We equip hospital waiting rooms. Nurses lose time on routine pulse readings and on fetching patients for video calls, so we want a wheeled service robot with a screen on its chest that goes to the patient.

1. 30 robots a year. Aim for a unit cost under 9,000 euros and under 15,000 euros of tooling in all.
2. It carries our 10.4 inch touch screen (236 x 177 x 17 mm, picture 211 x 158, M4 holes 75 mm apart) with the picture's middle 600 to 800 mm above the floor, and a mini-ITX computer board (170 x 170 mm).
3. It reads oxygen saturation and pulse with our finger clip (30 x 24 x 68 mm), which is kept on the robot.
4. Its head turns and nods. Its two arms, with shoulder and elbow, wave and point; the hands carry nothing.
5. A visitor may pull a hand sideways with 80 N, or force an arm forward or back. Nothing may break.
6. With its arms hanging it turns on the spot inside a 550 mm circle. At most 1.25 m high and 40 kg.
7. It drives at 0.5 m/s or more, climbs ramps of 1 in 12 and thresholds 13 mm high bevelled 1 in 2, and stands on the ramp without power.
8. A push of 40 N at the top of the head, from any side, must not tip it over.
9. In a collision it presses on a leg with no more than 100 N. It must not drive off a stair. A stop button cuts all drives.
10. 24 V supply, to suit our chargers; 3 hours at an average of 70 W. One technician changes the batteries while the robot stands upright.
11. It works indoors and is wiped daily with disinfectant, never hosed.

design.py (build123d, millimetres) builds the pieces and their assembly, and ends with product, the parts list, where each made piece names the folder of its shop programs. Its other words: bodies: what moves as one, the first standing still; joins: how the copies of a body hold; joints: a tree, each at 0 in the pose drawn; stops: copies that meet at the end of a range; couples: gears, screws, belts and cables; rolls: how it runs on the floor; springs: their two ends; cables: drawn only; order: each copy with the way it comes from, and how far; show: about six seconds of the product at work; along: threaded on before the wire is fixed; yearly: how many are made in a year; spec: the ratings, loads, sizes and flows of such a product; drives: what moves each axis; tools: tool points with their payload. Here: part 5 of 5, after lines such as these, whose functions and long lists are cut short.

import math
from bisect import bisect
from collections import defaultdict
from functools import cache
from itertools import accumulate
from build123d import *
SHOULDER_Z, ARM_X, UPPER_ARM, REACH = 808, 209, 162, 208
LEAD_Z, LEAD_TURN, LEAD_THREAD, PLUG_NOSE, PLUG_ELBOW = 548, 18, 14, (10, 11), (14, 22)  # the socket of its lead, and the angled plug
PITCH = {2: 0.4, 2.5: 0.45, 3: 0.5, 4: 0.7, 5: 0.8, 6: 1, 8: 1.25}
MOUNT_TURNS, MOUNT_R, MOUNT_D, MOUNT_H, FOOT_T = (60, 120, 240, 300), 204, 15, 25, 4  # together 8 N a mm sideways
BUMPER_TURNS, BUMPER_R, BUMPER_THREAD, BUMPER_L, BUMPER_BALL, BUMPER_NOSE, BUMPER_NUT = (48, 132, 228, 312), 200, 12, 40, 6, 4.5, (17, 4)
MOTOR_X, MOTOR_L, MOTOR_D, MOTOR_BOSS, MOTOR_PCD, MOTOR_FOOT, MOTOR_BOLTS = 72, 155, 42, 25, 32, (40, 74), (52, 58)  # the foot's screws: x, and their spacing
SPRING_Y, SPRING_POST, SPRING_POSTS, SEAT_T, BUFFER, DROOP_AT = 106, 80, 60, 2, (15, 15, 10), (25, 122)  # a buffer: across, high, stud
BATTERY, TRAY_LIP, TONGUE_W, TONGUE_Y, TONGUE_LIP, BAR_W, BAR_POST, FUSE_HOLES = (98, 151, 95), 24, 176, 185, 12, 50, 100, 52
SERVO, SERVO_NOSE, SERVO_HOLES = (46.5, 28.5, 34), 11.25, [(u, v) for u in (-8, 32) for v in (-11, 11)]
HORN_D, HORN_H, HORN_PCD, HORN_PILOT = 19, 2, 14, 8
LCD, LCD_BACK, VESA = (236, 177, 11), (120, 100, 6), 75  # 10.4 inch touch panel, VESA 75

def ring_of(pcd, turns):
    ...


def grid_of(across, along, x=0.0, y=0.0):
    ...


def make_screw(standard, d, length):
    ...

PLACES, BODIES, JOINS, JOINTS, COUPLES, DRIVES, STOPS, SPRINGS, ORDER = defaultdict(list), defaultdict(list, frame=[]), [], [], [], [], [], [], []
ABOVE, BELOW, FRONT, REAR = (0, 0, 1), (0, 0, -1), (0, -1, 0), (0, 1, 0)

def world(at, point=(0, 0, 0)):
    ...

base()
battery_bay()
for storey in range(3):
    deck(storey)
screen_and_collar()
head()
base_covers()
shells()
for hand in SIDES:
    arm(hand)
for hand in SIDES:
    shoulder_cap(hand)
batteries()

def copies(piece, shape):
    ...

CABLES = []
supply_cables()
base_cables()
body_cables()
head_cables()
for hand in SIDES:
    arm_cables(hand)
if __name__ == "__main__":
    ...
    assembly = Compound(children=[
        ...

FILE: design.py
        *copies("Screw M2x8", make_screw("ISO4762", 2, 8)),  # Screw M2x8
        *copies("Screw M3x20", make_screw("ISO4762", 3, 20)),  # Screw M3x20
        *copies("Set screw M4x8", make_screw("ISO4026", 4, 8)),  # Set screw M4x8
        *copies("Set screw M5x8", make_screw("ISO4026", 5, 8)),  # Set screw M5x8
        *copies("Set screw M5x16", make_screw("ISO4026", 5, 16)),  # Set screw M5x16
        *copies("Tapping screw 2.2x6.5", make_screw("TAPPING", 2.2, 6.5)),  # Tapping screw 2.2x6.5
        *copies("Tapping screw 2.9x9.5", make_screw("TAPPING", 2.9, 9.5)),  # Tapping screw 2.9x9.5
        *copies("Tapping screw 2.9x13", make_screw("TAPPING", 2.9, 13)),  # Tapping screw 2.9x13
    ])


# ---------------------------------------------------------------- the product
def thread(d, start, long, male=False, pitch=None):
    return {"male": male, "d": d, "pitch": pitch or PITCH[d], "from": list(start), "to": [start[0], start[1], start[2] + long]}


def cross_thread(d, z, start, end):
    return {"male": False, "d": d, "pitch": PITCH[d], "from": [start, 0, z], "to": [end, 0, z]}


def unit(name, material, finish, grams, threads=None):
    return {"bought": name, "material": material, "finish": finish, "grams": grams} | ({"threads": threads} if threads else {})


MADE = {  # material, finish
    "Front base cover": ("ABS", "black plastic"),
    "Rear base cover": ("ABS", "black plastic"),
    "Base splice": ("ABS", "black plastic"),
    "Front shell": ("ABS", "#e6e7e4 plastic"),
    "Rear shell": ("ABS", "#e6e7e4 plastic"),
    "Hatch": ("resin", "#e6e7e4 paint"),
    "Left upper oval": ("resin", "#0d2f80 paint"),
    "Left middle oval": ("resin", "#0d2f80 paint"),
    "Left lower oval": ("resin", "#0d2f80 paint"),
    "Right upper oval": ("resin", "#0d2f80 paint"),
    "Right middle oval": ("resin", "#0d2f80 paint"),
    "Right lower oval": ("resin", "#0d2f80 paint"),
    "Left shoulder cap": ("resin", "#58b8e0 paint"),
    "Right shoulder cap": ("resin", "#58b8e0 paint"),
    "Collar": ("resin", "black paint"),
    "Face shell": ("resin", "#e6e7e4 paint"),
    "Skull": ("resin", "#e6e7e4 paint"),
    "Crest": ("resin", "#e6e7e4 paint"),
    "Ear": ("resin", "#58b8e0 paint"),
    "Eye lens": ("resin", "#141a8c plastic"),
    "Eye light": ("resin", "#c8c8ff plastic"),
    "Mouth panel": ("resin", "#2448e0 plastic"),
    "Smile lens": ("resin", "#6fe6ff plastic"),
    "Upper arm outer half": ("resin", "#e6e7e4 paint"),
    "Upper arm inner half": ("resin", "#e6e7e4 paint"),
    "Forearm outer half": ("resin", "#e6e7e4 paint"),
    "Forearm inner half": ("resin", "#e6e7e4 paint"),
    "Fist": ("resin", "#e6e7e4 paint"),
    "Sonar holder": ("ABS", "black plastic"),
    "Left slit window": ("resin", "#3a3632 plastic"),
    "Probe holster": ("resin", "#e6e7e4 paint"),
    "Screen gasket": ("foam", "black foam"),
    "Lower shell block": ("ABS", "grey plastic"),
    "Lower deck": ("aluminium 5052-H32", "aluminium"),
    "Waist shell block": ("ABS", "grey plastic"),
    "Waist deck": ("aluminium 5052-H32", "aluminium"),
    "Shoulder shell block": ("ABS", "grey plastic"),
    "Shoulder deck": ("aluminium 5052-H32", "aluminium"),
    "Chassis": ("aluminium 5052-H32", "aluminium"),
    "Post": ("aluminium 6063-T6", "aluminium"),
    "Battery tray": ("steel DC01", "zinc steel"),
    "Battery bar": ("steel DC01", "zinc steel"),
    "Board panel": ("aluminium 5052-H32", "aluminium"),
    "Screen bracket": ("steel DC01", "zinc steel"),
    "Bearing block": ("aluminium 6061-T6", "aluminium"),
    "Axle": ("stainless steel 303", "stainless steel"),
    "Motor bracket": ("steel DC01", "zinc steel"),
    "Castor carrier": ("mild steel S235", "zinc steel"),
    "Swing shaft": ("stainless steel 303", "stainless steel"),
    "Swing bearing": ("acetal (POM)", "black plastic"),
    "Castor spring": ("spring steel", "steel"),
    "Small housing": ("aluminium 6061-T6", "aluminium"),
    "Shoulder housing": ("aluminium 6061-T6", "aluminium"),
    "Neck housing": ("aluminium 6061-T6", "aluminium"),
    "Elbow shaft": ("alloy steel 42CrMo4", "blackened steel"),
    "Tilt shaft": ("stainless steel 303", "stainless steel"),
    "Shoulder shaft": ("alloy steel 42CrMo4", "blackened steel"),
    "Neck": ("aluminium 6061-T6", "black anodised aluminium"),
    "Pinion": ("brass C360", "brass"),
    "Small gear": ("stainless steel 303", "stainless steel"),
    "Shoulder gear": ("alloy steel 42CrMo4", "blackened steel"),
    "Pan gear": ("alloy steel 42CrMo4", "blackened steel"),
    "Detent hub": ("aluminium 6061-T6", "aluminium"),
    "Shoulder bracket": ("structural steel S355", "zinc steel"),
    "Arm spine": ("aluminium 5052-H32", "aluminium"),
    "Neck bracket": ("mild steel S235", "zinc steel"),
    "Head bracket": ("aluminium 5052-H32", "aluminium"),
    "Head plate": ("aluminium 5052-H32", "aluminium"),
    "Power board": ("FR4", "green"),
    "Drive board": ("FR4", "green"),
    "Eye board": ("FR4", "green"),
    "Smile board": ("FR4", "green"),
    "Battery door": ("resin", "#e6e7e4 paint"),
    "Middle sonar holder": ("ABS", "black plastic"),
    "Switch holder": ("ABS", "black plastic"),
    "Neck seal": ("rubber EPDM", "black rubber"),
    "Skid": ("acetal (POM)", "black plastic"),
    "Castor riser": ("aluminium 6061-T6", "aluminium"),
    "Spring seat": ("aluminium 6061-T6", "aluminium"),
    "Spring cap": ("steel DC01", "zinc steel"),
    "Battery stop": ("steel DC01", "zinc steel"),
    "Base lid": ("ABS", "black plastic"),
    "Cover rib": ("ABS", "black plastic"),
    "Right slit window": ("resin", "#3a3632 plastic"),
    "Elbow hub": ("aluminium 6061-T6", "aluminium"),
    "Ballast plate": ("mild steel S235", "zinc steel"),
    "Stair ranger holder": ("ABS", "black plastic"),
}
GEAR_MOTOR = "DC gear motor 24 V 45 W, planetary 51:1, 42 across, 110 rpm, 2.7 N m and 5 N m briefly, ball-bearing output for 250 N, with encoder and spring-applied brake 24 V 2.5 W, 0.025 N m"
BOUGHT = {
    "Gear motor": unit(GEAR_MOTOR, "steel and zinc", "steel", 780, [thread(4, (*p, 0), -8) for p in ring_of(MOTOR_PCD, (45, 135, 225, 315))]),
    "Gear motor shaft": unit(GEAR_MOTOR, "steel C45", "steel", 12),
    "Motor pulley": unit("toothed pulley 20 AT5 / 10, bore 8, one set screw", "aluminium 6061", "aluminium", 34, [cross_thread(4, -10.5, 4, 11.5)]),
    "Wheel pulley": unit("toothed pulley 30 AT5 / 10, bore 12 keyed, one set screw", "aluminium 6061", "aluminium", 80, [cross_thread(5, -11.5, 7.8, 17)]),
    "Belt": unit("timing belt AT5, 10 wide, endless, 255 long, 51 teeth", "rubber", "black rubber", 8) | {"flexible": True},
    "Drive wheel": unit("drive wheel 150 x 32, polyurethane on aluminium, bore 12 with keyway", "aluminium and polyurethane", "dark grey", 620),
    "Castor plate": unit("swivel castor, top plate 60 x 60, 50 x 20 rubber, 40 kg", "zinc steel", "zinc steel", 86),
    "Castor fork": unit("swivel castor, top plate 60 x 60, 50 x 20 rubber, 40 kg", "zinc steel", "zinc steel", 93),
    "Castor wheel": unit("swivel castor, top plate 60 x 60, 50 x 20 rubber, 40 kg", "rubber", "grey", 33),
    "Servo": unit("bus servo 12 V, 353:1, 4 N m stall, magnetic absolute encoder", "aluminium and plastic", "black plastic", 78, [thread(2.5, (*p, 0), -4) for p in SERVO_HOLES]),
    "Servo horn": unit("bus servo 12 V, 353:1, 4 N m stall, magnetic absolute encoder", "aluminium", "aluminium", 4, [thread(2, (*p, HORN_H), -3.3) for p in ring_of(HORN_PCD, (0, 90, 180, 270))]),
    "Ball plunger": unit("ball plunger M6 x 14, heavy spring, 19 to 28 N, with locking patch", "steel", "blackened steel", 2.5, [thread(6, (0, 0, 0), 14, True)]),
    "Rubber mount": unit("rubber buffer mount 15 x 25 M4, 40 Shore, stud 10 mm and tapped hole", "rubber and zinc steel", "black rubber", 10, [thread(4, (0, 0, 0), 4), thread(4, (0, 0, MOUNT_H), 10, True)]),
    "Battery": unit("sealed lead battery 12 V 12 Ah", "lead in ABS", "dark grey plastic", 3900),
    "Battery strap": unit("self-adhesive battery pull strap, webbing 25 wide, with a sewn loop", "fabric", "black fabric", 8),
    "Terminal boot": unit("fully insulated 6.3 mm receptacle, a spring clip on the tab, crimped on its lead", "brass and PA6", "yellow plastic", 1.5),
    "Bumper switch": unit("ball plunger limit switch M12 x 1 x 40, NC with gold contacts, opens after 0.5 of its 3 mm", "brass and steel", "nickel", 24, [thread(BUMPER_THREAD, (0, 0, BUMPER_NOSE), BUMPER_L, True, 1)]),
    "Switch nut": unit("panel nut M12 x 1", "brass", "nickel", 4, [thread(BUMPER_THREAD, (0, 0, 0), BUMPER_NUT[1], False, 1)]),
    "Sonar": unit("ultrasonic range sensor 40 kHz, 5 V, twin transducer", "FR4 and aluminium", "#55585a", 9),
    "Step sensor": unit("infrared distance sensor 100 to 800 mm, 5 V", "ABS", "black plastic", 4),
    "Corner ranger": unit("time-of-flight range module, 8 x 8 zones over 60 x 60 degrees, 2 m, 5 V, I2C with a set address", "FR4 and glass", "black plastic", 2),
    "Floor lamp": unit("pilot lamp 8 mm, blue LED, 5 V 20 mA", "PC", "#2a50ff plastic", 1),
    "Call button": unit("panel push button 22 mm, momentary, red", "aluminium", "#a8202a", 20, [thread(22, (0, 0, 0), -14, True, 1)]),
    "Button nut": unit("panel nut M22 x 1", "PA6", "grey plastic", 2, [thread(22, (0, 0, 0), 3, False, 1)]),
    "Ranger": unit("ultrasonic presence sensor M20, 5 V", "aluminium", "#85898c", 12, [thread(20, (0, 0, 0), -14, True, 1)]),
    "Ranger nut": unit("panel nut M20 x 1", "PA6", "grey plastic", 2, [thread(20, (0, 0, 0), 3, False, 1)]),
    "Stop button": unit("emergency stop switch, one-piece, latching mushroom, 22 mm hole, NC", "PA6", "red plastic", 56, [thread(22, (0, 0, 0), -14, True, 1)]),
    "Reset button": unit("panel push button 22 mm, momentary, change-over, blue, 24 V 3 A", "aluminium", "#2a50c0", 20, [thread(22, (0, 0, 0), -14, True, 1)]),
    "Release button": unit("panel push button 22 mm, momentary, black, 24 V 3 A", "aluminium", "black", 20, [thread(22, (0, 0, 0), -14, True, 1)]),
    "Main switch": unit("rocker switch for a 30.2 x 22.2 cut-out, two poles, 16 A", "PA6", "black plastic", 12),
    "USB socket": unit("snap-in double USB socket", "PA6", "black plastic", 8),
    "Charging socket": unit("charging socket 5.5 x 2.5 with break contact, 5 A", "brass", "nickel", 6, [thread(11, (0, 0, 0), -10, True, 1)]),
    "Charging socket nut": unit("panel nut M11 x 1", "brass", "nickel", 1, [thread(11, (0, 0, 0), 2, False, 1)]),
    "Screen": unit("touch screen 10.4 inch, 800 x 600, 12 V 8 W", "glass and steel", "#1c2028", 900, [thread(4, (*p, -LCD[2] - LCD_BACK[2]), 8) for p in grid_of(VESA, VESA)]),
    "Computer": unit("mini-ITX computer with disk and radio, 12 V 25 W", "FR4 and aluminium", "#1f5a3a", 650),
    "Converter": unit("DC converter 24 V to 12 V, 15 A", "aluminium", "aluminium", 280),
    "Battery guard": unit("low-voltage cut-off for a 24 V lead battery, 20 A, off under 22.5 V", "aluminium and plastic", "black plastic", 90),
    "Oximeter module": unit("isolated pulse oximeter module, USB, 5 V 0.3 W", "ABS", "light grey plastic", 45),
    "Amplifier": unit("USB audio amplifier 2 x 2 W with microphone input, 5 V", "aluminium", "black", 50),
    "Fan": unit("fan 60 x 15, 24 V 1.5 W", "PBT", "black plastic", 35),
    "Speaker": unit("loudspeaker 36 mm, 8 ohm 2 W", "steel and paper", "black", 12),
    "Microphone": unit("electret microphone 9.7 x 4.5", "aluminium", "aluminium", 0.7),
    "Camera": unit("USB bullet camera 14 mm, 5 V 1 W, with a 7 mm socket for its lead", "aluminium and glass", "black", 8),
    "Antenna": unit("stub antenna 2.4 GHz with bulkhead stud", "TPE and brass", "black plastic", 8, [thread(6, (0, 0, 0), -10, True, 0.75)]),
    "Antenna nut": unit("panel nut M6 x 0.75", "brass", "brass", 1, [thread(6, (0, 0, 0), 2, False, 0.75)]),
    "Probe": unit("pulse oximeter finger clip", "ABS and silicone", "#dde2d6 plastic", 30),
    "Probe plug": unit("angled push-pull plug, keyed, 7 pins, moulded on the finger clip's lead", "PA6", "grey plastic", 6),
    "Probe socket": unit("push-pull medical panel socket M14 x 1, keyed, 7 pins", "PA6", "grey plastic", 5, [thread(LEAD_THREAD, (0, 0, 0), -14, True, 1)]),
    "Probe socket nut": unit("panel nut M14 x 1", "PA6", "grey plastic", 1, [thread(LEAD_THREAD, (0, 0, 0), 3, False, 1)]),
    "Key": unit("parallel key DIN 6885 A 4 x 4 x 16", "steel C45", "steel", 2),
    "Circlip": unit("external circlip DIN 471 12 x 1", "spring steel", "blackened steel", 0.5) | {"flexible": True},
    "Shoulder circlip": unit("external circlip DIN 471 15 x 1", "spring steel", "blackened steel", 0.7) | {"flexible": True},
    "Block dowel": unit("hardened dowel pin 5 m6 x 12, steel, ISO 8734", "hardened steel", "steel", 1.8),
    "Buffer": unit("rubber buffer 15 x 15, 55 Shore, one stud M4 x 10", "rubber", "black rubber", 5.5, [thread(4, (0, 0, 0), -BUFFER[2], True)]),
    "Thumb screw": unit("knurled thumb screw DIN 464 M5 x 10, with hexagon socket", "zinc steel", "zinc steel", 15, [thread(5, (0, 0, 0), -10, True)]),
    "Rivet nut M4": unit("round steel rivet nut M4 with a thin head, as set in a 3 mm wall", "zinc steel", "zinc steel", 1.1, [thread(4, (0, 0, -4.2), -4.5)]),
    "Washer M3": unit("large washer ISO 7093 M3 x 9", "zinc steel", "zinc steel", 0.4),
    "Standoff M3x6": unit("male-female hexagon standoff M3 x 6 + 6", "brass", "brass", 1.3, [thread(3, (0, 0, 6), -5), thread(3, (0, 0, 0), -6, True)]),
    "Standoff M3x10": unit("male-female hexagon standoff M3 x 10 + 6", "brass", "brass", 2.1, [thread(3, (0, 0, 10), -6), thread(3, (0, 0, 0), -6, True)]),
    "Standoff M4x60": unit("male-female hexagon standoff M4 x 60 + 8", "brass", "brass", 20.4, [thread(4, (0, 0, 60), -8), thread(4, (0, 0, 0), -8, True)]),
    "Standoff M5x80": unit("male-female hexagon standoff M5 x 80 + 8", "zinc steel", "zinc steel", 35.6, [thread(5, (0, 0, SPRING_POST), -12), thread(5, (0, 0, 0), -8, True)]),
    "Standoff M5x100": unit("male-female hexagon standoff M5 x 100 + 8", "zinc steel", "zinc steel", 44.3, [thread(5, (0, 0, BAR_POST), -12), thread(5, (0, 0, 0), -8, True)]),
    "Lower edge guard": unit("edge guard strip for 3 mm sheet, cut to 249", "rubber", "black rubber", 2.2),
    "Waist edge guard": unit("edge guard strip for 3 mm sheet, cut to 216", "rubber", "black rubber", 1.9),
    "Shoulder edge guard": unit("edge guard strip for 3 mm sheet, cut to 115", "rubber", "black rubber", 1.0),
    "Panel edge guard": unit("edge guard strip for 3 mm sheet, cut to 245", "rubber", "black rubber", 2.2),
    "Screen edge guard": unit("edge guard strip for 2 mm sheet, cut to 183", "rubber", "black rubber", 1.7),
    "Head edge guard": unit("edge guard strip for 3 mm sheet, cut to 220", "rubber", "black rubber", 2.0),
    "Hatch tape": unit("self-adhesive closed-cell foam tape 5 x 1.5, cut to 690", "foam", "white foam", 0.7),
    "Door tape": unit("self-adhesive closed-cell foam tape 5 x 1.5, cut to 430", "foam", "white foam", 0.4),
    "Left seam tape": unit("self-adhesive closed-cell foam tape 3 x 1.5, cut to 620", "foam", "white foam", 0.4),
    "Right seam tape": unit("self-adhesive closed-cell foam tape 3 x 1.5, cut to 620", "foam", "white foam", 0.4),
    "Battery pad": unit("self-adhesive foam pad 70 x 16 x 5", "foam", "black foam", 1),
    "Battery fuse": unit("blade fuse 15 A 32 V in a covered holder", "PA6", "black plastic", 14),
    "Shoulder stop pin": unit("hardened dowel pin 5 m6 x 12, steel, ISO 8734", "hardened steel", "steel", 1.8),
    "Pan stop pin": unit("slotted spring pin 3 x 8, ISO 8752", "spring steel", "black steel", 0.3),
    "Riser pin": unit("slotted spring pin 6 x 30, ISO 8752", "spring steel", "black steel", 3.9),
    "Cable sleeve": unit("split rubber sleeve grommet for an 11 mm bore", "rubber", "black rubber", 0.9),
    "Battery spacer": unit("self-adhesive rigid PVC guide strip 3 x 6, cut to 130", "PVC", "white plastic", 3.2),
    "Lock nut M4": {"bought": "ISO10511 M4"},
    "Clinch nut M4": {"bought": "CLINCH M4"},
    "Clinch nut M5": {"bought": "CLINCH M5"},
    "Insert M4": {"bought": "INSERT M4x6"},
    "Bearing 6001 inner ring": {"bought": "BEARING 6001"},
    "Bearing 6001 outer ring": {"bought": "BEARING 6001"},
    "Bearing 6802 inner ring": {"bought": "BEARING 6802"},
    "Bearing 6802 outer ring": {"bought": "BEARING 6802"},
    "Bearing 688 inner ring": {"bought": "BEARING 688"},
    "Bearing 688 outer ring": {"bought": "BEARING 688"},
    "Bearing 6805 inner ring": {"bought": "BEARING 6805"},
    "Bearing 6805 outer ring": {"bought": "BEARING 6805"},
    "Screw M2.5x6": {"bought": "ISO7380 M2.5x6"},
    "Screw M3x6": {"bought": "ISO7380 M3x6"},
    "Screw M3x8": {"bought": "ISO7380 M3x8"},
    "Screw M3x10": {"bought": "ISO7380 M3x10"},
    "Screw M4x8": {"bought": "ISO7380 M4x8"},
    "Screw M4x10": {"bought": "ISO7380 M4x10"},
    "Screw M4x12": {"bought": "ISO7380 M4x12"},
    "Screw M5x12": {"bought": "ISO7380 M5x12"},
    "Screw M5x16": {"bought": "ISO7380 M5x16"},
    "Countersunk screw M5x16": {"bought": "ISO10642 M5x16"},
    "Screw M6x8": {"bought": "ISO7380 M6x8"},
    "Screw M6x16": {"bought": "ISO7380 M6x16"},
    "Screw M2x8": {"bought": "ISO4762 M2x8"},
    "Screw M3x20": {"bought": "ISO4762 M3x20"},
    "Set screw M4x8": {"bought": "ISO4026 M4x8"},
    "Set screw M5x8": {"bought": "ISO4026 M5x8"},
    "Set screw M5x16": {"bought": "ISO4026 M5x16"},
    "Tapping screw 2.2x6.5": {"bought": "TAPPING 2.2x6.5"},
    "Tapping screw 2.9x9.5": {"bought": "TAPPING 2.9x9.5"},
    "Tapping screw 2.9x13": {"bought": "TAPPING 2.9x13"},
}

product = {
    "name": "Hospital assistant robot with chest screen",
    "yearly": 30,
    "pieces": {name: {"folder": name.lower().replace(" ", "_"), "material": material, "finish": finish} for name, (material, finish) in MADE.items()} | BOUGHT,
    "bodies": dict(BODIES),
    "joins": JOINS,
    "joints": JOINTS,
    "stops": STOPS,
    "couples": COUPLES,
    "springs": SPRINGS,
    "drives": DRIVES,
    "tools": [{"on": f"Fist-{k}", "at": world(at, (0, 0, -REACH)), "payload_kg": 0} for k, at in enumerate(PLACES["Fist"], 1)],  # the arms only gesture
    "rolls": {"along": list(FRONT), "wheels": [["left wheel", "Drive wheel-1"], ["right wheel", "Drive wheel-2"], ["rear castor wheel", "Castor wheel-1"], ["front castor wheel", "Castor wheel-2"]]},
    # 24 V, 12.3 A peak: two 12 V 12 Ah batteries, linked by a 15 A fuse, through the main switch and the battery guard, which cuts off under 22.5 V; the charging socket reaches them through a 3 A fuse.
    # 24 V drive, 10 A fuse, 8 A peak: through both relays and a soft start to the two DRV8874 on the drive board (4 A each), and by an eight-core cable to each gear motor with its encoder and brake.
    #   A diode leads this rail back to the batteries, so that wheels that are pushed or overrun cannot raise it.
    # 24 V logic, 1.1 A resettable fuse: to the fan, the stop circuit, the brakes (0.2 A) and the drive board, whose divider lets the controller read the batteries' voltage.
    # 12 V: from the 15 A converter (5 A fuse at its input) to the computer (2.1 A, 5 A fuse) and the screen (0.7 A, 1.6 A fuse), each on its own cable from the power board.
    # 12 V servo, 4 A peak: through both relays to three bus cables with a 2 A fuse each: left shoulder and elbow, right shoulder and elbow, pan and tilt. Each servo holds its driver and encoder.
    # 5 V, 2 A: from the regulator on the drive board to its controller, the sonars and corner rangers (one I2C chain), step sensors, ranger, encoders, floor lamps and face lamps; the call button goes to an input.
    # Stop circuit: stop button, the charging socket's break contact and the controller's watchdog lie in series with the coils of two force-guided relays, which hold themselves.
    #   Any of these cuts both drive rails and the brakes' current, and the brakes close. Only a fresh press of the reset button starts them again, and only if neither relay has stuck.
    #   The controller reads the holding contacts, and keeps its outputs at zero while they are open. The release button opens the brakes while it is held, even with the main switch off.
    # Bumpers: their loop goes to an input of the controller, which stops the wheels through the bridges within 10 ms and then backs away; a loop that stays open keeps the robot parked.
    # Brakes: the controller opens them through a switch on the drive board, behind the holding contacts, and parks on them. A fault of either bridge closes them, and a 24 V clamp makes them quick.
    # Plugs: sockets of one kind and size carry the same voltage on the same pins, so no lead fits where it could do harm.
    # Drive board, camera, oximeter, amplifier and service socket hang on the computer's USB. The ties that bundle the cables are not drawn
    "cables": CABLES,
    "order": ORDER,
    "show": [
        {"move": {"roll": 300, "head pan": 45}, "seconds": 1.5},
        {"move": {"head pan": -40, "right shoulder": 70, "right elbow": -40}, "seconds": 1.2},
        {"move": {"head pan": 0, "head tilt": 12, "right elbow": 10, "left shoulder": 45, "left elbow": 60}, "seconds": 1.2},
        {"light": True, "seconds": 0.6},
        {"move": {"head tilt": -10, "right elbow": -60, "left shoulder": 90, "left elbow": 0}, "seconds": 1},
        {"move": {"head tilt": 0, "right shoulder": 0, "right elbow": 0, "left shoulder": 0}, "seconds": 1.5},
    ],
    "spec": {"grams": 38000, "size": [480, 476, 1090], "volts": 24, "watts": 70, "run_hours": 3},
}
